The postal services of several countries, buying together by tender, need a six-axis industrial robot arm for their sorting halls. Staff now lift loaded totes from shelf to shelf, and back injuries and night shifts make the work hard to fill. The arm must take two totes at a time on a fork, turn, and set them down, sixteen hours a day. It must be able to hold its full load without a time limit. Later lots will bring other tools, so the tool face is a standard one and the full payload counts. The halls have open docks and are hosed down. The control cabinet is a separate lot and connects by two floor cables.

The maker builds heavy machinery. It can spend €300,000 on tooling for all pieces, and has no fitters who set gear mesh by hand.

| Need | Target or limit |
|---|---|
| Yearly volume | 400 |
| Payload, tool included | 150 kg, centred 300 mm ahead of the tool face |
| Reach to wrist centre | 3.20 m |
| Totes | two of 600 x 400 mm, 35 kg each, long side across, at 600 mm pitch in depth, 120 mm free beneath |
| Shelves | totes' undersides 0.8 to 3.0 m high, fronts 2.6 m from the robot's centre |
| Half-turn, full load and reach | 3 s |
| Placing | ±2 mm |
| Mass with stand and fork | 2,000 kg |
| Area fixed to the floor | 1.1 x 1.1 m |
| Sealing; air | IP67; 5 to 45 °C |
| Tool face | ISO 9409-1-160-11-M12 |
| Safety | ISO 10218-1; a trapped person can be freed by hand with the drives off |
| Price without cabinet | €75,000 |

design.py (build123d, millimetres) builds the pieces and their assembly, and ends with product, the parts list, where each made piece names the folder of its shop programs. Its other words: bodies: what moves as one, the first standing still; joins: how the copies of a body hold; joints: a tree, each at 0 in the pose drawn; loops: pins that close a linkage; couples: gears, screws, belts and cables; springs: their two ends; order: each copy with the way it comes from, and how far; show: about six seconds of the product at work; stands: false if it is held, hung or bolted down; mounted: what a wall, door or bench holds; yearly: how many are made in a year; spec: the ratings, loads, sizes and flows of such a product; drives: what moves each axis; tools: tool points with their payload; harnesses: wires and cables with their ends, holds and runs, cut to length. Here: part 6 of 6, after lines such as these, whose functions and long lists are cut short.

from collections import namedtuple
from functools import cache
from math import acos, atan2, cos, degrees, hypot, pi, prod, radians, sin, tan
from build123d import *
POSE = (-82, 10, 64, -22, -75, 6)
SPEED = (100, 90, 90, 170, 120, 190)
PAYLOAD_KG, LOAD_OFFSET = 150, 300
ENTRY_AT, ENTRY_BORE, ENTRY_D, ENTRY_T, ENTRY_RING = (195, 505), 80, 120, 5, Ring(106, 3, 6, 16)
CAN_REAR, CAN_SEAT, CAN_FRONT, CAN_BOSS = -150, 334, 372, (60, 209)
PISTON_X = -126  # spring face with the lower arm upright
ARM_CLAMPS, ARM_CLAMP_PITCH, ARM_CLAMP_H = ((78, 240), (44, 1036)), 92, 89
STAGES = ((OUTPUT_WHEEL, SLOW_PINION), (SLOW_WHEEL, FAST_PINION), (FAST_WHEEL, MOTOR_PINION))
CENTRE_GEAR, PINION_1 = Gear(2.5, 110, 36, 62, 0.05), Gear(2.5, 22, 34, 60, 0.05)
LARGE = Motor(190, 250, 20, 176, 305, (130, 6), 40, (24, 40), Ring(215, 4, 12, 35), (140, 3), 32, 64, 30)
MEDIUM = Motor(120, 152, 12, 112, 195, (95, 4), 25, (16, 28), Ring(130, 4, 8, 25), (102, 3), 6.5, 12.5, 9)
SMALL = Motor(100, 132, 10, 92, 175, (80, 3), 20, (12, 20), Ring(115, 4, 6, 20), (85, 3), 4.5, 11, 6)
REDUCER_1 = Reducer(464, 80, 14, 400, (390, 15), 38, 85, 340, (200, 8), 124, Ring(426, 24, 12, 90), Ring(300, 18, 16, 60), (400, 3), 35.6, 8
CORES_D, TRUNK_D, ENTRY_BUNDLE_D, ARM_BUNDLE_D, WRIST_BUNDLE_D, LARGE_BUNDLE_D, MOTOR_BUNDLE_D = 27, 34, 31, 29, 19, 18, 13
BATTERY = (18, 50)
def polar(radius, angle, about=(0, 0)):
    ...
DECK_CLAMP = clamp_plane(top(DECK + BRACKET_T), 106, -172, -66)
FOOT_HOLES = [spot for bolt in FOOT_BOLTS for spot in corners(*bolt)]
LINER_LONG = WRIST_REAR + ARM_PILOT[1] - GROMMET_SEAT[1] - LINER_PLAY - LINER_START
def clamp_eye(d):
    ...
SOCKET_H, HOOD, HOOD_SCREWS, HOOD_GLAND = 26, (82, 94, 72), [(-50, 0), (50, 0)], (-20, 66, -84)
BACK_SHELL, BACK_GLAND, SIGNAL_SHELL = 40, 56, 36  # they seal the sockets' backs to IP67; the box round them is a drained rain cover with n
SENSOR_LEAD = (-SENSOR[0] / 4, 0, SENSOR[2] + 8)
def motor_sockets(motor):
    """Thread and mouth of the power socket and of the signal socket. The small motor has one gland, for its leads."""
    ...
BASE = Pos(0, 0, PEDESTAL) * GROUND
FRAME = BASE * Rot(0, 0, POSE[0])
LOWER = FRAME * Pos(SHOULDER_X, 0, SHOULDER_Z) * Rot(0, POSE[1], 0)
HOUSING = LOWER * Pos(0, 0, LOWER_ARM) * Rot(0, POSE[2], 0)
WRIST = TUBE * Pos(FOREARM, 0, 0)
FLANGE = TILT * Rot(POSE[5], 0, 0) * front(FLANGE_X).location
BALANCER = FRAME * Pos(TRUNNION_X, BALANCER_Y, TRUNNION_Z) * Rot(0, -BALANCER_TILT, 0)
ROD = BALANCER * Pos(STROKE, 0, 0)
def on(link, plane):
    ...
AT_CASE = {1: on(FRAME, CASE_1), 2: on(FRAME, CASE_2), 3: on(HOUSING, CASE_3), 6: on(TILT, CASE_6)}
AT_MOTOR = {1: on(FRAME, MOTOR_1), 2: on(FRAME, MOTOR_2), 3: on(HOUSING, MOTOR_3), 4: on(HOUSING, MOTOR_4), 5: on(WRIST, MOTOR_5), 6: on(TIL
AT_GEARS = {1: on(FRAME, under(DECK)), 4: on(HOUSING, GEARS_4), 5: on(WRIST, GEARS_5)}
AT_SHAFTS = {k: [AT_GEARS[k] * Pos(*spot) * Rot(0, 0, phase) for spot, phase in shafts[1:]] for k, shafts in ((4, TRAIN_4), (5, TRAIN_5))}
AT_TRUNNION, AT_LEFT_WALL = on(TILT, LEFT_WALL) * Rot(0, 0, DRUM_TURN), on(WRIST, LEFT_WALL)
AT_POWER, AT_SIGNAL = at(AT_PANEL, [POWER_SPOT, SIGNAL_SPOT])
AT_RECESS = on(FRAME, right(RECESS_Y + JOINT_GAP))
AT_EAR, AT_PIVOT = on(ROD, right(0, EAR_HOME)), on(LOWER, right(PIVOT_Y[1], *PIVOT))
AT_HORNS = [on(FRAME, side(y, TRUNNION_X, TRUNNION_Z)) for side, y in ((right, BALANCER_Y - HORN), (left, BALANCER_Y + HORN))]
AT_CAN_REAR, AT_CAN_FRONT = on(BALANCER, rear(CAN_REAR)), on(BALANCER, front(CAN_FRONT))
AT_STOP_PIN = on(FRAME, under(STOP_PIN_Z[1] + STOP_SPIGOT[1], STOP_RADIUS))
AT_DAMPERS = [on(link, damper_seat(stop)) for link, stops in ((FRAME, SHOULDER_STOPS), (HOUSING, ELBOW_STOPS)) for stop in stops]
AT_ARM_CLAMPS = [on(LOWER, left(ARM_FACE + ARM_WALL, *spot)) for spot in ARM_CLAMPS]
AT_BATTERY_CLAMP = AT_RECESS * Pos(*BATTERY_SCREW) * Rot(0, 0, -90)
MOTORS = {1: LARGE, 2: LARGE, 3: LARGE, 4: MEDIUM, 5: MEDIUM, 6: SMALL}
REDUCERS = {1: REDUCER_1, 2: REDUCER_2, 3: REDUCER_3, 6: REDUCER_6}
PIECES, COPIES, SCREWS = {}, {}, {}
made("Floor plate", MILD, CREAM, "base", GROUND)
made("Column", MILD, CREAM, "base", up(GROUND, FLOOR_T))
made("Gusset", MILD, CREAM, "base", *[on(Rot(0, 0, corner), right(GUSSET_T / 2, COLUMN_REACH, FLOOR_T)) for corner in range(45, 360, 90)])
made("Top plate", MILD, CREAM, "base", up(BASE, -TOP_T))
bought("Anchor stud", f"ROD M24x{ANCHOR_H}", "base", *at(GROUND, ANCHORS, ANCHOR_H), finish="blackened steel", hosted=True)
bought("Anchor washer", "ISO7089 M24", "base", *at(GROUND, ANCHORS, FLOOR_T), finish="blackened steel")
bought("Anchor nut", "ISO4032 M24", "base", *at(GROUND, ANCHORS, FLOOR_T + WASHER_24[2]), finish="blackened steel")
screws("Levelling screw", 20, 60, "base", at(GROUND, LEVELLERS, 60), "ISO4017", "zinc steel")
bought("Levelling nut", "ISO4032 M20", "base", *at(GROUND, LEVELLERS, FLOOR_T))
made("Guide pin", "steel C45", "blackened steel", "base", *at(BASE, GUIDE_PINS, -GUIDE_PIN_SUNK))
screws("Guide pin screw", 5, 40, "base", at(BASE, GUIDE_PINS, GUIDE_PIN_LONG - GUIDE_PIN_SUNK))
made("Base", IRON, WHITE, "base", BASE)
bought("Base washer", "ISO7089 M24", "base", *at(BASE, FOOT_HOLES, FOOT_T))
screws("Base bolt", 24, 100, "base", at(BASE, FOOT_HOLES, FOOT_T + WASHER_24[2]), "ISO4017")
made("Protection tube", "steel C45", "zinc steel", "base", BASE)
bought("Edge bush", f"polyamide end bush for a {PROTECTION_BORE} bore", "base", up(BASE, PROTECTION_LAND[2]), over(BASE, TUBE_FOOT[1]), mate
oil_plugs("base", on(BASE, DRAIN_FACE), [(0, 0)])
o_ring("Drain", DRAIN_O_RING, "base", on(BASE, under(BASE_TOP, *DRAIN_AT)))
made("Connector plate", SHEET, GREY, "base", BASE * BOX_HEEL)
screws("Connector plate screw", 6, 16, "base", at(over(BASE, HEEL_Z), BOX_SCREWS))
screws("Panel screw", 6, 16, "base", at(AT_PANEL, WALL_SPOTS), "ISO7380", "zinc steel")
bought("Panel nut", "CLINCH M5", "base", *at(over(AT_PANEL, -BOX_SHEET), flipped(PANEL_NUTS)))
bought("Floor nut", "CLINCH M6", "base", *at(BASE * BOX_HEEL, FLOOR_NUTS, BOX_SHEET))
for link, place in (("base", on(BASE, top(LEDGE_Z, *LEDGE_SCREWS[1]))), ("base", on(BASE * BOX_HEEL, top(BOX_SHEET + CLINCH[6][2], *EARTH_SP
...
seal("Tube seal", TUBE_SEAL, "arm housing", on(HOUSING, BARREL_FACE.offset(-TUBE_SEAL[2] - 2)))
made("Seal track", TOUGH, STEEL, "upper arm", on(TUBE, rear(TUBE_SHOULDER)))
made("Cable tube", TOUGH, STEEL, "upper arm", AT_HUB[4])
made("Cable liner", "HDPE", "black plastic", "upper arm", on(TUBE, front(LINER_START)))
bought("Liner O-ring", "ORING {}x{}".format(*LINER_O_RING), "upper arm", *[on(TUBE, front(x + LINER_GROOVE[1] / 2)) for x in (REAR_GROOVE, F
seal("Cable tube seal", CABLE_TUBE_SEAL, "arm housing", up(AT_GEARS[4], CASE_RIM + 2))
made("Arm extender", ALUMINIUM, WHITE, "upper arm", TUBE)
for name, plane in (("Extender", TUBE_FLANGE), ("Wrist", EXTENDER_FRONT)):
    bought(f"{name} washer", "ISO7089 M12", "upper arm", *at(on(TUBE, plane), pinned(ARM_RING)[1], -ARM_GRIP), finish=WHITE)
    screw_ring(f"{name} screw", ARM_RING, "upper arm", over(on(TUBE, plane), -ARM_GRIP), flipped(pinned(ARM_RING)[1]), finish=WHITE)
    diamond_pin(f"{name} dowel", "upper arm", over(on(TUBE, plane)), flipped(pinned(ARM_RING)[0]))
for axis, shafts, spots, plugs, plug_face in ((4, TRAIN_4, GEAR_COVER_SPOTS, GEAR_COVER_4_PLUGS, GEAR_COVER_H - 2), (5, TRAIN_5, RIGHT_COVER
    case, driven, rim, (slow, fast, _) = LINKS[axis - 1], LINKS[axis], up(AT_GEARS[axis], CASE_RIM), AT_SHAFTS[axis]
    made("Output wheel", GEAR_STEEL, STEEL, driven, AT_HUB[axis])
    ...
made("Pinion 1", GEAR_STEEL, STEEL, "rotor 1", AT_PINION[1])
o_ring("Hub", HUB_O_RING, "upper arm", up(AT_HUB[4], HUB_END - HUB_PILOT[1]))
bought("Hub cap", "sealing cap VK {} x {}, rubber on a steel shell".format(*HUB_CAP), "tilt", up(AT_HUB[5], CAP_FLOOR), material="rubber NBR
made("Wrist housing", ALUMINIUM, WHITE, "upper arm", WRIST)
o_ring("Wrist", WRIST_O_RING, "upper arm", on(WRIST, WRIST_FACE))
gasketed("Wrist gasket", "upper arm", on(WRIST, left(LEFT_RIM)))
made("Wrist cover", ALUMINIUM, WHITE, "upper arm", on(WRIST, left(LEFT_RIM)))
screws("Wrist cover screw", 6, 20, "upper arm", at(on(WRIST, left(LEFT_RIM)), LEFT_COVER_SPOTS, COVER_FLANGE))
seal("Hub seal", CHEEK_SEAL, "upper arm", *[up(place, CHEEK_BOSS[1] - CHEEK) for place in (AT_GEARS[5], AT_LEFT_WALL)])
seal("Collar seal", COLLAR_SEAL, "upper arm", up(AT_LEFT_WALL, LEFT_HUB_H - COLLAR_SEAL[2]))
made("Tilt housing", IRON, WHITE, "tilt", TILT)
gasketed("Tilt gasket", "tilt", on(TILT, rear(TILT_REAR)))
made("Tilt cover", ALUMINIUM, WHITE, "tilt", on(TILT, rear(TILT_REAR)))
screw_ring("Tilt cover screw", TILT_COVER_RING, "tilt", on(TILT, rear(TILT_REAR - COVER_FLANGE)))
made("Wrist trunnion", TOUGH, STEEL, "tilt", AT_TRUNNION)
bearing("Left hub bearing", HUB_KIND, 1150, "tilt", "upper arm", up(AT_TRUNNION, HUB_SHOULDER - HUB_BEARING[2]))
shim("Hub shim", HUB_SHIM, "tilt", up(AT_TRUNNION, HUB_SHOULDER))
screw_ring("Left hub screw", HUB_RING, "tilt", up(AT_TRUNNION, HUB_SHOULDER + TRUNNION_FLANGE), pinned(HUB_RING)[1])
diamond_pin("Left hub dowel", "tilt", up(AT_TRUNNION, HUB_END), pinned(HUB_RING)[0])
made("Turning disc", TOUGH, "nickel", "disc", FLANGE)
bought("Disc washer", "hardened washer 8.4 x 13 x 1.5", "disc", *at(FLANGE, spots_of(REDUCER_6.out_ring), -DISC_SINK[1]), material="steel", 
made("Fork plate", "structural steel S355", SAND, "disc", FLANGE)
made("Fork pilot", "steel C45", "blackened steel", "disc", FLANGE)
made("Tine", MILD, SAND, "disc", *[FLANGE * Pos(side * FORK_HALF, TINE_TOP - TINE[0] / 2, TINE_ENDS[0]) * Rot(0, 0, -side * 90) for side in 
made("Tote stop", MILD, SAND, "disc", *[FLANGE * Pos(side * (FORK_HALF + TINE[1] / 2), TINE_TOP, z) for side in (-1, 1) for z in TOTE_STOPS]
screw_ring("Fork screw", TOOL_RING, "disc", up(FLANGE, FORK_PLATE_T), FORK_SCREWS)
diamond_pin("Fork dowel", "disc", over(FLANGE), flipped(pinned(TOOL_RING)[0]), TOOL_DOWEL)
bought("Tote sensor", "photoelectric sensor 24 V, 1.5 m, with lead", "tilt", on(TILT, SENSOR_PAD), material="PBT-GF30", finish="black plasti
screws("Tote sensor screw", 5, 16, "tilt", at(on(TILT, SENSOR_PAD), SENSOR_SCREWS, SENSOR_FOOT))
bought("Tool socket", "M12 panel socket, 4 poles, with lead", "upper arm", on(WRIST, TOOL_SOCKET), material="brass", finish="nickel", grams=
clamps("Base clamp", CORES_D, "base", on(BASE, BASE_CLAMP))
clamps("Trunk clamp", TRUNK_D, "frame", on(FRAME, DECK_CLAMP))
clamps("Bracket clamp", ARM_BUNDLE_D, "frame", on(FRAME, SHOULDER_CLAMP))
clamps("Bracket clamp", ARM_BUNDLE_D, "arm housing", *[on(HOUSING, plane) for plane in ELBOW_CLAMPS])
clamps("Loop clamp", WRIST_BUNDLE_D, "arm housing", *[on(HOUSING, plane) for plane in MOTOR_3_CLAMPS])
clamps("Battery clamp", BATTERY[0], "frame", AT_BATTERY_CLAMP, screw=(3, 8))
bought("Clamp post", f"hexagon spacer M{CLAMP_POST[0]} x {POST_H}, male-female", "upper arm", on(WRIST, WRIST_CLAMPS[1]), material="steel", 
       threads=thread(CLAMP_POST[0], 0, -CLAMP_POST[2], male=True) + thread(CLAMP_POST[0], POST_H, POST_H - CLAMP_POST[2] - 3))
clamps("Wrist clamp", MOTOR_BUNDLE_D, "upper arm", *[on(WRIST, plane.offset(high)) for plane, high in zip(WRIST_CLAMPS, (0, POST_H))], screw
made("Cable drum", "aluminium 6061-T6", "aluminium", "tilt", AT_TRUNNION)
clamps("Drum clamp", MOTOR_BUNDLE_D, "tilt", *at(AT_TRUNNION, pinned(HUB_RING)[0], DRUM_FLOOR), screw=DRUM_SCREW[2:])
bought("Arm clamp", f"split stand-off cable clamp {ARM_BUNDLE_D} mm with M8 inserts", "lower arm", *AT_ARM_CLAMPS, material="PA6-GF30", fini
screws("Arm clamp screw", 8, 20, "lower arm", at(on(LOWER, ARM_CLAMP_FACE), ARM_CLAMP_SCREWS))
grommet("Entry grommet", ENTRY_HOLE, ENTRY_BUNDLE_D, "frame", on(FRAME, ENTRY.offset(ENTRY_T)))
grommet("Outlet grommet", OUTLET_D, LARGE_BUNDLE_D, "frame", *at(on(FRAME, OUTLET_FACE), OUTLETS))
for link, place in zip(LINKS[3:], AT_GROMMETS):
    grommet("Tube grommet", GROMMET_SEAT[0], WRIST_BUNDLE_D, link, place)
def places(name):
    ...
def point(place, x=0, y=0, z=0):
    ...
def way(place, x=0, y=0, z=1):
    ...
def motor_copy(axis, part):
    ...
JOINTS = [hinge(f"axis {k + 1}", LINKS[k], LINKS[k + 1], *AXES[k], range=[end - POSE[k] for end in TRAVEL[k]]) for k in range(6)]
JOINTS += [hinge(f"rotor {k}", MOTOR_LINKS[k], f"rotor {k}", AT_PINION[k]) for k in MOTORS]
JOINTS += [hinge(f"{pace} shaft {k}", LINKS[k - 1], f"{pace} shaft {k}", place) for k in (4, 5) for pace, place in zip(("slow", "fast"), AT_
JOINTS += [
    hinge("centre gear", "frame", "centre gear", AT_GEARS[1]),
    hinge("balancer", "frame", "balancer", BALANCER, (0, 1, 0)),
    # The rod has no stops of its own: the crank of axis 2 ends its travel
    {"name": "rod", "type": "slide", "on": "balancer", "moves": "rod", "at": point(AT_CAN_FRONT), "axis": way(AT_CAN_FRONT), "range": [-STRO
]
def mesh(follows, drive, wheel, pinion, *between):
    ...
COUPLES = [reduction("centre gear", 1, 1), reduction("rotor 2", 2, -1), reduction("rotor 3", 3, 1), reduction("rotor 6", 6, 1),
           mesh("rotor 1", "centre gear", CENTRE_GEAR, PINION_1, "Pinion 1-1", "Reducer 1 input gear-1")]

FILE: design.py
for n, axis in enumerate((4, 5), 1):
    last = mesh(f"slow shaft {axis}", f"axis {axis}", *STAGES[0], f"Slow shaft-{n}", f"Output wheel-{n}")
    COUPLES += [last | {"ratio": -last["ratio"]},  # the shafts point against the axis
                mesh(f"fast shaft {axis}", f"slow shaft {axis}", *STAGES[1], f"Fast shaft-{n}", f"Slow wheel-{n}"),
                mesh(f"rotor {axis}", f"fast shaft {axis}", *STAGES[2], f"Motor pinion-{n}", f"Fast wheel-{n}")]

TRAIN_RATIO = prod(wheel.teeth / pinion.teeth for wheel, pinion in STAGES)
CYCLOIDAL, SPUR = 0.82, 0.94  # efficiency
GEARING = {1: REDUCER_1.ratio * CENTRE_GEAR.teeth / PINION_1.teeth * CYCLOIDAL, 4: TRAIN_RATIO * SPUR, 5: TRAIN_RATIO * SPUR} | {k: REDUCERS[k].ratio * CYCLOIDAL for k in (2, 3, 6)}
# The balancer gives axis 2 up to 7,700 N m, and leaves its drive 6,400 at worst with the full payload; axis 3 holds 4,900. Both are under the rated 6,560.
DRIVES = [{"joint": f"axis {k}", "by": [motor_copy(k, "stator"), motor_copy(k, "rotor")], "rated": round(motor.rated * GEARING[k]), "peak": round(motor.peak * GEARING[k]), "speed": SPEED[k - 1], "brake": True}
          for k, motor in MOTORS.items()]

# ---------------------------------------------------------------- joins


def each(*names):
    """The copies of these pieces; the name of a copy or a group stands for itself."""
    return [copy for name in names for copy in ([f"{name}-{k + 1}" for k in range(len(COPIES[name]))] if name in COPIES else [name])]


def joined(how, host, *names):
    return [[copy, host, how] for copy in each(*names)]


JOINS = [
    *joined("weld", "Floor plate-1", "Column", "Gusset"), *joined("weld", "Top plate-1", "Column", "Gusset"), *joined("weld", "Column-1", "Gusset"),  # MAG fillet welds
    *joined("weld", "Fork plate-1", "Tine"), *joined("press", "Fork plate-1", "Fork pilot", "Fork dowel"),
    *joined("weld", "Tine-1", "Tote stop-1", "Tote stop-2"), *joined("weld", "Tine-2", "Tote stop-3", "Tote stop-4"),
    *joined("press", "Base-1", "Carrier 1 dowel"), *joined("press", "Protection tube-1", "Edge bush"), *joined("press", "Connector plate-1", "Panel nut", "Floor nut"),
    *joined("press", "Frame-1", "Deck seal", "Case 1 dowel", "Case 2 dowel", "Right bracket dowel", "Left bracket dowel", "Outlet grommet"),
    *joined("press", "Reducer 1 input gear-1", "Centre bearing inner ring"), *joined("press", "Stop pin-1", "Stop sleeve"),
    *joined("press", "Entry cover-1", "Entry grommet"), *joined("snap", "Recess cover-1", "Button boot"), *joined("clamp", "Battery clamp-1", "Battery"),
    *joined("press", "Lower arm-1", "Carrier 2 dowel", "Carrier 3 dowel", "Pivot shaft", "Sealing cap"), *joined("press", "Pivot shaft-1", "Ear bearing inner ring"),
    *joined("press", "Guide sleeve-1", "Rod bush", "Rod wiper"),
    *joined("press", "Link ear-1", "Ear seal-1", "Ear bearing outer ring"), *joined("press", "Ear cover-1", "Ear seal-2"),
    *joined("press", "Arm housing-1", "Case 3 dowel", "Tube bearing outer ring", "Tube seal"),
    *joined("press", "Upper arm tube-1", "Seal track", "Tube bearing inner ring", "Hub 4 dowel"), *joined("press", "Arm extender-1", "Extender dowel", "Tube grommet-2"),
    *joined("press", "Output wheel-1", "Cable tube"), *joined("press", "Cable tube-1", "Cable liner"), *joined("press", "Output wheel-2", "Hub cap"), *joined("press", "Gear cover 4-1", "Cable tube seal", "Tube grommet-1"),
    *joined("press", "Wrist housing-1", "Hub seal", "Collar seal", "Left hub bearing outer ring", "Wrist dowel"),
    *joined("press", "Wrist trunnion-1", "Left hub bearing inner ring"),
    *joined("press", "Tilt housing-1", "Hub 5 dowel", "Left hub dowel", "Case 6 dowel"), *joined("press", "Turning disc-1", "Carrier 6 dowel"),
]
JOINS += joined("glue", "Frame-1", "Centre bearing outer ring") + joined("glue", "Balancer housing-1", "Trunnion bearing outer ring")  # anaerobic retaining compound, of medium strength so that a puller frees them
JOINS += [[pad, sole, "glue"] for pad, sole in zip(each("Damper"), each("Damper plate"))]  # as bought
PINIONS = {1: "Pinion 1-1", 4: "Motor pinion-1", 5: "Motor pinion-2"} | {k: f"Reducer {k} input gear-1" for k in (2, 3, 6)}
JOINS += [[pinion, motor_copy(k, "rotor"), "press"] for k, pinion in PINIONS.items()]  # chilled and shrunk in, so that no force goes through the motor's bearings
for n, side, axis, case in ((1, "Right", 4, "Arm housing-1"), (2, "Left", 5, "Wrist housing-1")):
    JOINS += joined("press", f"Trunnion pin-{n}", f"{side} trunnion bracket", f"Trunnion bearing inner ring-{n}")
    JOINS += joined("press", case, f"Hub {axis} bearing outer ring", f"Gear cover {axis} dowel") + joined("press", f"Output wheel-{n}", f"Hub {axis} bearing inner ring")
    for pace in ("Slow", "Fast"):
        JOINS += joined("press", f"{pace} shaft-{n}", f"{pace} key-{n}", f"{pace} wheel-{n}", f"{pace} {axis} bearing inner ring")
        for end, host in enumerate((case, f"Gear cover {axis}-1"), 1):
            JOINS += joined("press", host, f"{pace} {axis} bearing outer ring-{end}")

# ---------------------------------------------------------------- order of assembly


def put(names, place, travel, toward=(0, 0, 1)):
    """A step in which these come along the place's z axis; from below it if the travel is negative."""
    return {"put": each(*([names] if isinstance(names, str) else names)), "from": way(place, *(travel * v for v in toward)), "travel": abs(travel)}


def drop(name, travel=None):
    """The same along the piece's own axis; a screw needs no travel."""
    piece, _, number = each(name)[0].rpartition("-")
    return put(name, places(piece)[int(number) - 1], travel or SCREWS[piece][2] + 5)


def group(name, first, *later):
    return {"group": name, "steps": [{"put": each(*([first] if isinstance(first, str) else first))}, *later]}


def cone(name, number=1):
    return f"{name} inner ring-{number}"


def cup(name, number=1):
    return f"{name} outer ring-{number}"


def rings(name, number=1):
    return [cone(name, number), cup(name, number)]


def reducer_group(axis, *later):
    parts = [f"Reducer {axis} {part}" for part in ("case", "carrier", "main bearing")]
    return group(f"reducer {axis}", parts, drop(f"Case {axis} O-ring", 110), *later)


def motor_steps(axis):
    cover = [drop(f"Motor cover O-ring-{axis}", 20), drop(f"Motor cover-{axis}", 40), drop(f"Motor {axis} cover screw")] if MOTORS[axis] is LARGE else []
    return [group(f"motor {axis}", [motor_copy(axis, part) for part in ("stator", "rotor", "brake", "resolver")], drop(motor_copy(axis, "O-ring"), 20), drop(PINIONS[axis], 60), *cover),
            put(f"@motor {axis}", AT_MOTOR[axis], 340 if axis == 5 else 200), drop(f"Motor {axis} screw")]


def gear_steps(axis, in_wheel=(), over_screws=(), in_cover=()):
    """Cups are pressed into case and cover, and cones onto their shafts, before these meet. The two shafts go in together, in mesh."""
    n, place, hub, paces = axis - 3, AT_GEARS[axis], f"Hub {axis} bearing", ("Fast", "Slow")
    order = [put([cup(hub), *[cup(f"{pace} {axis} bearing") for pace in paces]], place, 100),
             group(f"output wheel {axis}", f"Output wheel-{n}", drop(f"Hub shim-{n}", -50), put(cone(hub), place, -50), *in_wheel),
             put(f"@output wheel {axis}", place, 120), drop(f"Hub {axis} screw"), *over_screws]
    for pace, side in zip(paces, (-1, 1)):
        order += [group(f"{pace} shaft {axis}", f"{pace} shaft-{n}", drop(f"{pace} key-{n}", 30), put(f"{pace} wheel-{n}", place, side * 60),
                        put(cone(f"{pace} {axis} bearing"), place, -30), drop(f"{pace} shim-{n}", 30), put(cone(f"{pace} {axis} bearing", 2), place, 30))]
    slow, fast, _ = AT_SHAFTS[axis]
    return [*order, group(f"shafts {axis}", f"@Fast shaft {axis}", put(f"@Slow shaft {axis}", Location(), 90, slow.position - fast.position)),
            put(f"@shafts {axis}", place, 100), drop(f"Gear cover {axis} dowel", 20),
            group(f"gear cover {axis}", f"Gear cover {axis}", put([cup(f"{pace} {axis} bearing", 2) for pace in paces], place, -30), *in_cover),
            put(f"@gear cover {axis}", place, 60), drop(f"Gear cover {axis} screw")]


def stop_steps(*numbers):
    return [step for k in numbers for step in (put([f"Damper plate-{k}", f"Damper-{k}"], AT_DAMPERS[k - 1], 20), put(each("Damper screw")[2 * k - 2:2 * k], AT_DAMPERS[k - 1], 50))]


def clamp_steps(name, *numbers):
    return [step for k in numbers for step in (drop(f"{name}-{k}", 25), drop(f"{name} screw-{k}"))]


def grommet_steps(name, *numbers):
    return [put([f"{name}-{k}", f"{name} clamp-{k}"], places(name)[k - 1], 25) for k in numbers]


def moves(link, *legs):
    return [[round(v, 3) for v in (link * Pos(*leg)).position - link.position] for leg in legs]


ORDER = [
    {"put": ["Floor plate-1"]}, drop("Column", 100), drop("Gusset-1", 100), drop("Gusset-2", 100), drop("Gusset-3", 100), drop("Gusset-4", 100), drop("Top plate", 100),
    drop("Anchor stud", 60), drop("Anchor washer", 130), drop("Anchor nut", 130), drop("Levelling nut", 30), drop("Levelling screw"), drop("Guide pin", 30), drop("Guide pin screw"),
    # Frame, gearbox 1 and base are joined upside down.
    group("turning base", "Frame", *stop_steps(1, 2), group("stop pin", "Stop pin", drop("Stop sleeve", 60)), put("@stop pin", AT_STOP_PIN, 90), drop("Stop pin screw", 25),
          drop("Case 1 dowel", 30), group("centre gear", "Reducer 1 input gear", put(rings("Centre bearing"), AT_CASE[1], -30)), put("@centre gear", AT_CASE[1], 120),
          reducer_group(1, drop("Protection tube O-ring", 20), drop("Drain O-ring", 20)), put("@reducer 1", AT_CASE[1], 150), drop("Case 1 screw"), drop("Protection tube", -250),
          group("pinned base", "Base", drop("Carrier 1 dowel", 30), drop("Oil plug-1", 20)), put("@pinned base", BASE, -100), drop("Carrier 1 screw"), drop("Deck seal", 30), drop("Edge bush-1", 20), drop("Edge bush-2", 40),
          group("connector plate", "Connector plate", drop("Panel nut", 10), drop("Floor nut", 10), drop("Power socket", 40), drop("Power socket screw"),
                drop("Blanking plate", 20), drop("Blanking plate screw")), put("@connector plate", BASE, -220), drop("Connector plate screw"), drop("Panel screw")),
    put("@turning base", BASE, 100),
    *[{"put": [f"{name}-{k}"], "path": moves(BASE, (0, 0, lift), (0, 2 * y, 0))} for name, lift in (("Base washer", 10), ("Base bolt", 105)) for k, (_, y) in enumerate(FOOT_HOLES, 1)],
    *motor_steps(1), drop("Case 2 dowel", 30), reducer_group(2), put("@reducer 2", AT_CASE[2], 120), drop("Case 2 screw"), *motor_steps(2),
    *[drop(f"Oil plug-{k}", 20) for k in (2, 3, 4, 5)],
    group("entry cover", "Entry cover", drop("Entry O-ring", -15)), {"put": ["@entry cover"], "path": moves(FRAME, (0, -20, 0), (-220, 0, 40))},
    drop("Entry cover screw"), drop("Frame cable bracket", 40), drop("Frame bracket screw"),
    group("lower arm", "Lower arm", drop("Carrier 2 dowel", 30), drop("Carrier 3 dowel", 30)),
    put("@lower arm", AT_CASE[2], 40), drop("Carrier 2 screw"),
    # The balancer's springs are loaded in a press. A press tool, screwed to the rear cover in the cap's place, pushes the piston on until the ear lines up with the lower arm;
    # it comes off once the pivot shaft is in.
    group("balancer", "Balancer housing", group("guide sleeve", "Guide sleeve", drop("Rod bush-1", -60), drop("Rod bush-2", 100), drop("Rod wiper", 60), drop("Sleeve O-ring", -220)), put("@guide sleeve", AT_CAN_FRONT, 260), drop("Guide sleeve screw"),
          *[drop(name, -520) for name in SPRINGS], group("piston", "Piston", drop("Rod washer-1", 20), drop("Piston rod", 50)), put("@piston", AT_CAN_REAR, 620),
          group("rear cover", "Balancer cover", drop("Can O-ring", 20), drop("Can vent", 20)), put("@rear cover", AT_CAN_REAR, 30), drop("Balancer cover screw"), drop("Rod washer-2", 60),
          group("ear", "Link ear", drop("Ear seal-1", -20), put(rings("Ear bearing"), AT_EAR, 50), group("ear cover", "Ear cover", drop("Ear O-ring", -15), drop("Ear seal-2", 20)), put("@ear cover", AT_EAR, 30), drop("Ear cover screw"),
                drop("Pivot spacer", -25), *map(drop, each("Grease plug"))),
          put("@ear", AT_CAN_FRONT, 80)),
    put("@balancer", AT_CAN_REAR, 150),
    *[step for k, side in enumerate(("Right", "Left"), 1) for step in (
        drop(f"{side} bracket dowel", 30), group(f"{side} bracket", f"{side} trunnion bracket", drop(f"Trunnion pin-{k}", 80), put(rings("Trunnion bearing", k), AT_HORNS[k - 1], -40)),
        put(f"@{side} bracket", AT_HORNS[k - 1], 40), drop(f"{side} bracket screw"))],
    drop("Pivot shaft", 150), drop("Pivot screw", 190), drop("Sealing cap", 20), drop("Cap O-ring", 20), drop("Balancer cap", 20), drop("Cap washer", 20), drop("Balancer cap screw"),
    group("upper arm", "Arm housing", *stop_steps(3, 4), put(rings("Tube bearing"), AT_GEARS[4], -80), drop("Tube seal", 30),
          group("tube", "Upper arm tube", drop("Seal track", 360), drop("Hub 4 dowel", 30), drop("Liner O-ring-1", -25), drop("Hub O-ring", 20)), put("@tube", AT_GEARS[4], -400),
          *gear_steps(4, in_wheel=[drop("Cable tube", 90)], in_cover=[drop("Cable tube seal", -20)]),
          drop("Case 3 dowel", 60), reducer_group(3), put("@reducer 3", AT_CASE[3], 120), drop("Case 3 screw"),
          drop("Elbow cable bracket", 20), drop("Elbow bracket screw"), *[drop(f"Oil plug-{k}", 20) for k in (6, 7, 8, 9)]),
    put("@upper arm", AT_CASE[3], -60), drop("Carrier 3 screw"), *motor_steps(3), *motor_steps(4),
    group("extender", "Arm extender", drop("Extender dowel", 30), drop("Liner O-ring-2", 50)), put("@extender", AT_GEARS[4], -40),
    *[drop(washer, -15) for washer in each("Extender washer")], *map(drop, each("Extender screw")), drop("Cable liner", LINER_LONG + 40),
    # The harness comes from the bench with its plugs and the arm clamps on, and is laid from the deck outward: its foot down the protection tube, a branch into the recess,
    # and its long end up the lower arm and through the liner, the staggered plugs one behind the other. Then the split grommets close round it, and the wrist goes over its end.
    drop("Power insert", -30), drop("Power insert screw", 40), drop("Signal socket", -30), drop("Signal socket screw"),
    *clamp_steps("Base clamp", 1), {"put": ["Trunk clamp-1"], "path": moves(FRAME, (0, 0, 25), (200, -100, 0))}, drop("Trunk clamp screw"),
    *grommet_steps("Entry grommet", 1), *grommet_steps("Outlet grommet", 1, 2), *[drop(name, 20) for name in each("Earth washer", "Earth screw")],
    *[{"put": [f"Arm clamp-{k}"], "path": moves(LOWER, (0, 20, 0), (66 - ARM_CLAMPS[k - 1][0], 0, 0), (0, 0, -ARM_CLAMPS[k - 1][1]), (0, -200, 0))} for k in (2, 1)], drop("Arm clamp screw"),
    *clamp_steps("Bracket clamp", 1, 2, 3), *clamp_steps("Loop clamp", 1, 2), *grommet_steps("Tube grommet", 1, 2),
    group("wrist", "Wrist housing", drop("Wrist dowel", 30), drop("Wrist O-ring", 20), drop("Hub seal-1", 110), drop("Hub seal-2", 90),
          group("tilt housing", "Tilt housing", drop("Case 6 dowel", 30),
                reducer_group(6, *[drop(plug, 15) for plug in each("Reducer 6 plug")], *motor_steps(6)), put("@reducer 6", AT_CASE[6], 260), drop("Case 6 screw"), drop("Tilt gasket", 30), drop("Tilt cover", 40), drop("Tilt cover screw")),
          put("@tilt housing", AT_CASE[6], 320), drop("Hub 5 dowel", 120), drop("Left hub dowel", 100), *gear_steps(5, over_screws=[drop("Hub cap", 60)]), drop("Oil plug-10", 20), drop("Oil plug-11", 20),
          put(cup("Left hub bearing"), AT_TRUNNION, 80), group("trunnion", "Wrist trunnion", drop("Hub shim-3", -50), put(cone("Left hub bearing"), AT_TRUNNION, -50)),
          put("@trunnion", AT_TRUNNION, 100), drop("Left hub screw"), drop("Collar seal", 40), *motor_steps(5),
          drop("Cable drum", 60), *clamp_steps("Drum clamp", 1), drop("Clamp post", 40), *clamp_steps("Wrist clamp", 2), drop("Tool socket", 30),
          group("turning disc", "Turning disc", drop("Carrier 6 dowel", 30)), put("@turning disc", FLANGE, 40), drop("Disc washer", 30), drop("Carrier 6 screw", 45)),
    put("@wrist", AT_GEARS[4], -40), *[drop(washer, -15) for washer in each("Wrist washer")], *map(drop, each("Wrist screw")), *clamp_steps("Wrist clamp", 1),
    drop("Wrist gasket", 40), drop("Wrist cover", 60), drop("Wrist cover screw"),
    group("fork", "Fork plate", put("Tine-1", FLANGE, -50, (1, 0, 0)), put("Tine-2", FLANGE, 50, (1, 0, 0)), put("Tote stop", FLANGE, 30, (0, 1, 0)), drop("Fork pilot", -30), drop("Fork dowel", 30)),
    put("@fork", FLANGE, 150), drop("Fork screw"), drop("Tote sensor", 100), drop("Tote sensor screw"),
    drop("Recess gasket", -20),
    group("recess cover", "Recess cover", drop("Button boot", -20), drop("Button guard", 20), drop("Button guard screw"), drop("Board spacer", 10),
          group("battery", "Battery clamp", put("Battery", AT_BATTERY_CLAMP, 60, (1, 0, 0))), put("@battery", AT_RECESS, 25), drop("Battery clamp screw"),
          drop("Measuring board", 30), drop("Brake board", 30), drop("Board screw")),
    put("@recess cover", AT_RECESS, -60), drop("Recess cover screw"), put("Base lid", BASE, -280, (1, 0, 0)), drop("Base lid screw"),
    drop("Power plug", 40), drop("Power plug screw"), drop("Signal plug", 30),
]


# ---------------------------------------------------------------- wiring
# The controller stands in a cabinet of its own, with the six servo amplifiers, the contactors and the stop buttons.
#   400 V, three phases and earth for each motor: amplifier, power plug, 7 x 2.5 screened (motors 1 to 3: 19 A, 38 A peak, on two cores a phase) or 4 x 0.75 screened (motors 4 to 6, 5 A at most),
#     and a power plug of 630 V with a leading earth contact. The screens are clamped in the plugs' shells
#   24 V, 4.2 A for the brakes: power plug, brake board, a 2 A fuse and 4 x 0.34 to each motor's signal plug. BK_ON is the brake contactor's output;
#     BK_24V feeds the release buttons, and is live only while the cabinet's key switch stands at "release", which also cuts the drives.
#     In a power cut the rescue set's battery feeds BK_24V and BK_0V, from a hood in the power plug's place
#   thermistors: in series on the brake board, through the same cables to the controller's input
#   24 V, 0.2 A and RS-485 for the measuring board: signal plug, 4 x 0.25 screened. The board reads each resolver through 6 x 0.14 screened.
#     Each of these screens has a drain wire on a pin of its own, which leads to the cabinet's earth
#   3.6 V battery: runs the measuring board's turn counters while the 24 V is off
#   24 V, 0.1 A and one input for the tote sensor: signal plug, 4 x 0.25, tool socket
#   earth: the power plug's two leading contacts go to the base casting and the connector plate, a wire to the lower arm, and each motor's core to the link that carries it
# Axis 1 is crossed by loose fine-stranded cores and one thin screened pair, in a braid: 170 degrees on the 360 along the axis are 470 a metre, of the pair's 500 and the cores' 820 or more.
#   Jackets and screens begin on the deck, ahead of the trunk clamp; below it the iron base and the protection tube screen the cores. A boot seals each jacket's end
# The recess cover has a service loop: it comes 300 out and hangs, turned round, on two of its screws. The battery is changed there, with all plugs in and the 24 V on
# Inside the sealed wrist motor 6 has its own leads, sleeved. They are at rest as far as the drum, and only bend from there on. The wrist unplugs under its left cover.


def resolver_nets(*axes):
    return [net for k in axes for net in ("EXC", "GND", f"SIN{k}", "REF", f"COS{k}", "REF", "SCREEN")]


def brake_nets(*axes):
    return [net for k in axes for net in (f"BK{k}", "BK_0V", f"PTC{k - 1}", f"PTC{k}")]


def phase_nets(axis):
    return [*[f"{phase}{axis}" for phase in "UVW" for _ in range(PHASE_CORES[MOTORS[axis]])], "PE"]


def power_pin(axis):
    """The first pin of a motor in the power socket; the brakes' supply follows the last motor."""
    return 1 + sum(len(phase_nets(k)) for k in range(1, axis))


BUS_NETS, BATTERY_NETS, SENSOR_NETS = ["+24V", "GND", "BUS_A", "BUS_B", "SCREEN"], ["VBAT", "GND"], ["TOOL_24V", "TOOL_NC", "TOOL_0V", "TOOL_NO"]
BRAKE_SUPPLY_NETS = ["BK_24V", "BK_ON", "BK_0V", "BK_0V", "PTC0", "PTC6"]
COLOURS, PHASE_COLOURS = ("brown", "white", "blue", "black", "grey", "pink", "green", "yellow", "red"), ("brown", "black", "grey", "green-yellow")
MOTOR_WIRE = {LARGE: (2.5, 19, 0.9), MEDIUM: (0.75, 5, 0.5), SMALL: (0.75, 4, 0.5)}  # mm2, amps of the winding and of the brake
PHASE_CORES, EARTH_PINS = {LARGE: 2, MEDIUM: 1, SMALL: 1}, (47, 48, 46)
RESOLVER_PINS = len(resolver_nets(1))
BRAKE_PIN = power_pin(len(MOTORS) + 1)
BUS_CORE = BRAKE_PIN + len(BRAKE_SUPPLY_NETS)
SENSOR_CORE = BUS_CORE + len(BUS_NETS)


def cable(kind, start, first, end, other, nets, amps, colours=COLOURS):
    """Its cores lie on pins in a row, from the pins first and other on."""
    cores = [[net, str(first + k), str(other + k), colours[k], 0 if net.startswith(("PE", "PTC", "SCREEN")) else amps] for k, net in enumerate(nets)]
    return {"kind": f"{len(nets)}x{kind} robot cable", "from": start, "to": end, "cores": cores}


def singles(kind, start, first, end, other, nets, amps, colours=COLOURS):
    """Single cores, on pins in a row."""
    return [[net, f"{start}.{a}", f"{end}.{b}", f"{kind} {colour}", load] for net, a, b, colour, load in cable(kind, start, first, end, other, nets, amps, colours)["cores"]]

def phase_cores(axis):
    """Nets, amps of a core, and colours."""
    cores = PHASE_CORES[MOTORS[axis]]
    return phase_nets(axis), MOTOR_WIRE[MOTORS[axis]][1] / cores, [colour for colour in PHASE_COLOURS for _ in range(cores)]


def motor_cables(axis):
    """Phases to the power plug; resolver, brake and thermistor to the signal plug."""
    (size, _, brake_amps), board, place = MOTOR_WIRE[MOTORS[axis]], axis // 4, (axis - 1) % 3
    return [cable(f"{size} screened 600 V", "jackets", power_pin(axis), f"p{axis}", 1, *phase_cores(axis)),
            cable("0.14 screened", f"res{board}", place * RESOLVER_PINS + 1, f"s{axis}", 1, resolver_nets(axis), 0.05),
            cable(0.34, f"brake{board}", place * 4 + 1, f"s{axis}", RESOLVER_PINS + 1, brake_nets(axis), brake_amps)]


def hold(copy, place, spot=(0, 0, 0), toward=(0, 0, 1)):
    return {"by": copy, "at": point(place, *spot), "along": way(place, *toward)}


def clamped(name, number, d):
    return hold(f"{name}-{number}", places(name)[number - 1], clamp_eye(d), (1, 0, 0))


def breakout(link, spot, toward):
    return {"at": point(link, *spot), "along": way(link, *toward)}


def via(link, *spots):
    return [point(link, *spot) for spot in spots]


def motor_plugs(axis):
    """Power: M23, 6 poles and earth, 630 V 20 A, or M17, 3 poles and earth, 630 V 14 A. Signal: M17, 12 poles, 60 V 3 A."""
    (size, power), (_, signal) = motor_sockets(MOTORS[axis])
    inserts = {f"p{axis}": (power, {"by": "M23 7", "amps": 20, "mm2": 2.5} if size == 23 else {"by": "M17 4", "amps": 14, "mm2": 2.5}), f"s{axis}": (signal, {"by": "M17 12", "amps": 3, "mm2": 0.5})}
    more = {"exit": way(AT_MOTOR[axis], 0, 0, -1)} if axis in (2, 3) else {"after": WRIST_ON} if axis == 5 else {}
    return {name: {"on": motor_copy(axis, "stator"), "at": point(on(AT_MOTOR[axis], mouth)), "out": way(on(AT_MOTOR[axis], mouth)), "keyed": "insert turned to a position of its own", **insert, **more}
            for name, (mouth, insert) in inserts.items()}


def inline(name, side, other, **more):
    """One half of a plug pair in the wrist; its wires leave toward the arm (-1) or toward axis 5 (1)."""
    kind, spot = WRIST_PAIRS[name]
    return {name: {"on": "Wrist housing-1", "by": kind, "at": point(WRIST, *spot), "out": way(WRIST, side, 0, 0), "row": way(WRIST, 0, 0, 1), "mates": f"{other}.{name}", **more}}


def panel_end(socket, plug, kind, place, spot, toward, **more):
    return {"on": socket, "drawn": plug, "by": kind, "at": point(place, *spot), "out": way(place, *toward), **more}


def sleeved(*stops):
    return {"via": list(stops), "cover": "braid"}


def tied(*stops):
    return {"via": list(stops), "cover": "ties"}


def earth_ring(number, *toward):
    place = places("Earth screw")[number - 1]
    return {"on": f"Earth screw-{number}", "by": "ring M6", "at": point(place), "out": way(place, *toward), "row": way(place)}


AT_TOOL_SOCKET, AT_SENSOR, AT_BATTERY = (places(name)[0] for name in ("Tool socket", "Tote sensor", "Battery"))
AT_LEADS = on(AT_MOTOR[6], motor_sockets(SMALL)[0][1])
WRIST_ON, EARTH_WIRE, JACKET_END = each("Wrist screw")[-1], "4 mm2 flex green-yellow", 20
SERVICE_LOOP = via(FRAME, (170, 45, 545), (135, 55, 500), (190, 65, 452), (270, 75, 465), (280, 85, 515))
WRIST_PAIRS = {"p6": ("Mini-Fit 2x2", (-174, 130, 66)), "s6": ("Micro-Fit 2x6", (-174, 130, 46)), "tool": ("Micro-Fit 2x2", (-150, 130, -10))}
ROBOT_HARNESS = {
    "name": "Robot", "after": "Cable liner-1",
    "ends": {
        "power": panel_end("Power socket-1", "Power insert-1", "heavy-duty 48", AT_POWER, (0, 0, -BACK_GLAND), (0, 0, -1), amps=16),
        "signal": panel_end("Connector plate-1", "Signal socket-1", "M23 12", AT_SIGNAL, (0, 0, -SIGNAL_SHELL), (0, 0, -1)),
        "jackets": {"by": "strip", "body": "frame", **breakout(on(FRAME, DECK_CLAMP) * Pos(*clamp_eye(TRUNK_D)), (-JACKET_END, 0, 0), (1, 0, 0))},
        "earth1": earth_ring(1, -1, 0.3, 0), "earth2": earth_ring(2, 1, 0, 0), "earth3": earth_ring(3, 0.4, 1, 0),
        **{name: plug for k in range(1, 6) for name, plug in motor_plugs(k).items()},
        **inline("p6", -1, "Motor 6", after=WRIST_ON), **inline("s6", -1, "Motor 6", after=WRIST_ON), **inline("tool", -1, "Tool socket", after=WRIST_ON),
        **{name: {"board": "Measuring board-1", "ref": f"J{k}", "keyed": "coloured housing and label"} for k, name in enumerate(("res0", "res1", "bus"), 1)},
        **{name: {"board": "Brake board-1", "ref": f"J{k}", "keyed": "coloured housing and label"} for k, name in enumerate(("brake0", "brake1", "brakes"), 1)},
    },
    "holds": {
        "base": clamped("Base clamp", 1, CORES_D), "deck": clamped("Trunk clamp", 1, TRUNK_D),
        **{name: clamped("Bracket clamp", k, ARM_BUNDLE_D) for k, name in enumerate(("shoulder", "elbow1", "elbow2"), 1)},
        "wrist": clamped("Wrist clamp", 1, MOTOR_BUNDLE_D),
        **{f"loop{k}": clamped("Loop clamp", k, WRIST_BUNDLE_D) for k in (1, 2)},
        **{f"arm{k}": hold(f"Arm clamp-{k}", place, (0, 0, ARM_CLAMP_H), (0, 1, 0)) for k, place in enumerate(AT_ARM_CLAMPS, 1)},
        **{f"{name.lower()}{k}": hold(f"{name} grommet-{k}", place, (0, 0, -4)) for name in ("Entry", "Outlet", "Tube") for k, place in enumerate(places(f"{name} grommet"), 1)},
        "frame": breakout(FRAME, (153, -215, 426), (0.3, -1, 0.12)),
        "recess": breakout(FRAME, (ENTRY_AT[0], 10, ENTRY_AT[1]), (0, 1, 0)),
        "motor3": breakout(HOUSING, (198, 185, 200), (-0.1, -0.1, -1)),
    },
    "runs": [
        ["power", 108, "base"], ["signal", 180, "base"], ["power", 130, "earth1"], ["power", 195, "earth2"],
        sleeved("base", 1080, *via(BASE, (-130, -35, 35), (0, 0, 130), (0, 0, 460)), *via(FRAME, (50, -45, 515)), "jackets"), sleeved("jackets", JACKET_END, "deck", 59, "frame"),
        sleeved("frame", 200, "entry1"), ["entry1", 60, "recess"],
        *[["recess", 480, *SERVICE_LOOP, name] for name in ("res0", "res1", "bus", "brake0", "brake1", "brakes")], ["recess", 175, "outlet1"], ["recess", 190, "outlet2"],
        ["outlet1", 138, "p1"], tied("outlet1", 195, "s1"), ["outlet2", 270, "p2"], tied("outlet2", 320, "s2"),
        sleeved("frame", 275, *via(FRAME, (150, -330, 470)), "shoulder", 520, *via(LOWER, (-30, -310, -30), (55, -255, 130)), "arm1", 810, "arm2",
                745, *via(LOWER, (44, -245, 1150)), *via(HOUSING, (58, -290, 79), (66, -290, 166), (150, -220, 290)), "elbow1", 190, "elbow2", 220, "motor3", 230, "loop1",
                340, *via(HOUSING, (95, 110, -140)), "loop2", 560, *via(HOUSING, (-200, 95, -40), (-345, 50, 50), (-335, 15, 160)), "tube1"),
        ["arm1", 285, "earth3"], ["elbow2", 200, "p4"], tied("elbow2", 175, "s4"), ["motor3", 250, "p3"], tied("motor3", 300, "s3"),
        sleeved("tube1", 1325, "tube2"), ["tube2", 210, *via(WRIST, (-445, 60, 15)), "p5"], ["tube2", 265, *via(WRIST, (-450, 75, -35)), "s5"],
        tied("tube2", 378, *via(WRIST, (-440, 55, 25), (-410, 120, 48), (-335, 135, 55)), "wrist"), ["wrist", 53, "p6"], ["wrist", 56, "s6"], ["wrist", 115, "tool"],
    ],
    "wires": [
        *[["PE", f"power.{pin}", f"earth{k}.1", EARTH_WIRE] for k, pin in enumerate(EARTH_PINS, 1)],
        *[core for k, motor in MOTORS.items() for core in singles(f"{MOTOR_WIRE[motor][0]} mm2 flex 600 V", "power", power_pin(k), "jackets", power_pin(k), *phase_cores(k))],
        *singles("0.75 mm2 flex 600 V", "power", BRAKE_PIN, "jackets", BRAKE_PIN, BRAKE_SUPPLY_NETS, 4.2),
        *singles("0.25 mm2 flex 600 V", "signal", 1, "jackets", BUS_CORE, BUS_NETS[:2], 0.2),
        *singles("0.25 mm2 flex 600 V", "signal", len(BUS_NETS) + 1, "jackets", SENSOR_CORE, SENSOR_NETS, 0.1),
    ],
    "cables": [
        *[lead for k in MOTORS for lead in motor_cables(k)],
        cable(0.75, "jackets", BRAKE_PIN, "brakes", 1, BRAKE_SUPPLY_NETS, 4.2),
        cable("0.14 screened", "signal", 3, "jackets", BUS_CORE + 2, BUS_NETS[2:], 0.05, COLOURS[2:]),
        cable("0.25 screened", "jackets", BUS_CORE, "bus", 1, BUS_NETS, 0.2),
        cable(0.25, "jackets", SENSOR_CORE, "tool", 1, SENSOR_NETS, 0.1),
    ],
}
MOTOR_6_HARNESS = {
    "name": "Motor 6", "after": "Cable drum-1",
    "ends": {"motor": {"on": motor_copy(6, "stator"), "by": "lead", "at": point(AT_LEADS), "out": way(AT_LEADS), "pins": {str(k + 1): point(AT_LEADS, *polar(4.5, 24 * k)) for k in range(15)}},
             **inline("p6", 1, "Robot", after=WRIST_ON), **inline("s6", 1, "Robot", after=WRIST_ON)},
    "holds": {"drum": clamped("Drum clamp", 1, MOTOR_BUNDLE_D), "clamp": clamped("Wrist clamp", 2, MOTOR_BUNDLE_D)},
    "runs": [sleeved("motor", 185, *via(AT_TRUNNION, (0, 0, 20), (-26, 33, 56)), "drum"),
             {"via": ["drum", 660, *via(WRIST, (0, 155, 62), (-150, 153, 65), (-275, 153, 66), (-324, 153, 47), (-344, 153, 0), (-324, 153, -50), (-275, 153, -69)), "clamp"], "cover": "sleeve"},
             sleeved("clamp", 225, *via(WRIST, (-98, 138, -20), (-98, 132, 40)), "p6"), sleeved("clamp", 200, *via(WRIST, (-104, 138, -20), (-104, 132, 25)), "s6")],
    "wires": [*singles("0.75 mm2 flex 600 V", "motor", 1, "p6", 1, *phase_cores(6)), *singles("0.14 mm2 flex", "motor", 11, "s6", RESOLVER_PINS, ["SCREEN"], 0),
              *singles("0.34 mm2 flex", "motor", 12, "s6", RESOLVER_PINS + 1, brake_nets(6), MOTOR_WIRE[SMALL][2])],
    "cables": [cable("0.14 screened", "motor", 5 + k, "s6", 1 + k, resolver_nets(6)[k:k + 2], 0.05, COLOURS[k:]) for k in (0, 2, 4)],
}
POWER_LEAD = (HOOD_GLAND[0], HOOD_GLAND[2], HOOD_GLAND[1])
FLOOR_WAY = [[80, -652, 520], [30, -655, 300], [-30, -730, 80], [-90, -1000, 14]]
HARNESSES = [
    ROBOT_HARNESS,
    MOTOR_6_HARNESS,
    {"name": "Tool socket", "after": "Tool socket-1",
     "ends": {"socket": {"on": "Tool socket-1", "by": "lead", "at": point(AT_TOOL_SOCKET, z=-14), "out": way(AT_TOOL_SOCKET, 0, 0, -1)}, **inline("tool", 1, "Robot", after=WRIST_ON)},
     "runs": [["socket", 165, *via(WRIST, (-50, 134, -74), (-95, 130, -40)), "tool"]], "cables": [cable(0.25, "socket", 1, "tool", 1, SENSOR_NETS, 0.1)]},
    {"name": "Battery", "after": "Board screw-1",
     "ends": {"cell": {"on": "Battery-1", "by": "lead", "at": point(AT_BATTERY, BATTERY[1] / 2), "out": way(AT_BATTERY, 1, 0, 0), "row": way(AT_BATTERY), "pitch": 2}, "board": {"board": "Measuring board-1", "ref": "J4"}},
     "runs": [["cell", 70, "board"]], "wires": [[net, f"cell.{k}", f"board.{k}", f"AWG26 {colour}", 0.01] for k, net, colour in zip((1, 2), BATTERY_NETS, ("red", "black"))]},
    {"name": "Tote sensor",
     "ends": {"plug": {"on": "Tool socket-1", "by": "M12 4", "at": point(AT_TOOL_SOCKET, z=14), "out": way(AT_TOOL_SOCKET), "exit": way(AT_TOOL_SOCKET, 1, 0, 0)},
              "sensor": {"on": "Tote sensor-1", "by": "lead", "at": point(AT_SENSOR, *SENSOR_LEAD), "out": way(AT_SENSOR)}},
     "runs": [{"via": ["plug", 820, *via(WRIST, (187, 150, -236), (380, 100, -220), (301, 40, -130)), "sensor"], "cover": "conduit 10"}],
     "cables": [cable(0.25, "plug", 1, "sensor", 1, SENSOR_NETS, 0.1)]},
    {"name": "Floor power",
     "ends": {"plug": panel_end("Power socket-1", "Power plug-1", "heavy-duty 48", AT_POWER, POWER_LEAD, (0, -1, 0), amps=16), "cabinet": {"by": "open", "at": [-250, -1210, 13], "out": [0.8, 1, 0]}},
     "runs": [{"via": ["plug", 1150, *FLOOR_WAY, "cabinet"], "cover": "grey sleeve"}], "cables": [{"kind": "24x2.5 + 18x0.75 screened cable", "d": 24, "from": "plug", "to": "cabinet", "amps": 9.5}]},
    {"name": "Floor signal",
     "ends": {"plug": panel_end("Signal socket-1", "Signal plug-1", "M23 12", AT_SIGNAL, (0, -40, 50), (0, -1, 0)), "cabinet": {"by": "open", "at": [-228, -1225, 5], "out": [0.8, 1, 0]}},
     "runs": [{"via": ["plug", 1195, *[[x + 18, y, z] for x, y, z in FLOOR_WAY], "cabinet"], "cover": "grey sleeve"}], "cables": [cable("0.25 screened", "plug", 1, "cabinet", 1, BUS_NETS + SENSOR_NETS, 0.2)]},
]


def reach(turn, lean, elbow, roll=POSE[3], pitch=None, spin=POSE[5]):
    angles = (turn, lean, elbow, roll, -lean - elbow if pitch is None else pitch, spin)
    return {f"axis {k + 1}": angle - POSE[k] for k, angle in enumerate(angles)}

product = {
    "name": "Six-axis handling robot, 150 kg / 3.20 m, on a pedestal, with a tote fork",
    "yearly": 400,
    "pieces": PIECES,
    "bodies": {body: [copy for name in COPIES for copy, (owner, _) in zip(each(name), COPIES[name]) if owner == body] for body in ("base", *(joint["moves"] for joint in JOINTS))},
    "joins": JOINS,
    "joints": JOINTS,
    "loops": [{"between": ["rod", "lower arm"], "at": point(AT_EAR), "axis": way(AT_EAR)}],
    "couples": COUPLES,
    "springs": [{"copy": copy, "from": ["balancer", point(BALANCER, CAN_SEAT)], "to": ["rod", point(ROD, PISTON_X)]} for copy in each(*SPRINGS)],
    "drives": DRIVES,
    "tools": [{"on": "Turning disc-1", "at": point(FLANGE, z=LOAD_OFFSET), "payload_kg": PAYLOAD_KG}],  # the flange's rating, of which the fork takes 19 kg
    "harnesses": HARNESSES,
    "order": ORDER,
    "show": [
        {"move": reach(-82, 42, 22, 0, spin=0), "seconds": 1.2},
        {"move": reach(-82, 5, 50, 0, spin=0), "seconds": 1},
        {"move": reach(95, -15, 20, 0, spin=0), "seconds": 2.2},
        {"move": reach(95, 25, -20, 0, spin=0), "seconds": 1},
        {"move": reach(30, -10, 15, 70, -35, -160), "seconds": 1.3},
        {"move": reach(*POSE), "seconds": 1.6},
    ],
    "stands": False,
    "mounted": each("Floor plate", "Anchor stud"),
    # 1,280 kg of robot, with an estimated 410 kg of pedestal and 19 kg of fork
    "spec": {"grams": 1709000, "ip": 67, "mates": [["Turning disc-1", "PCD 160"]]},
}
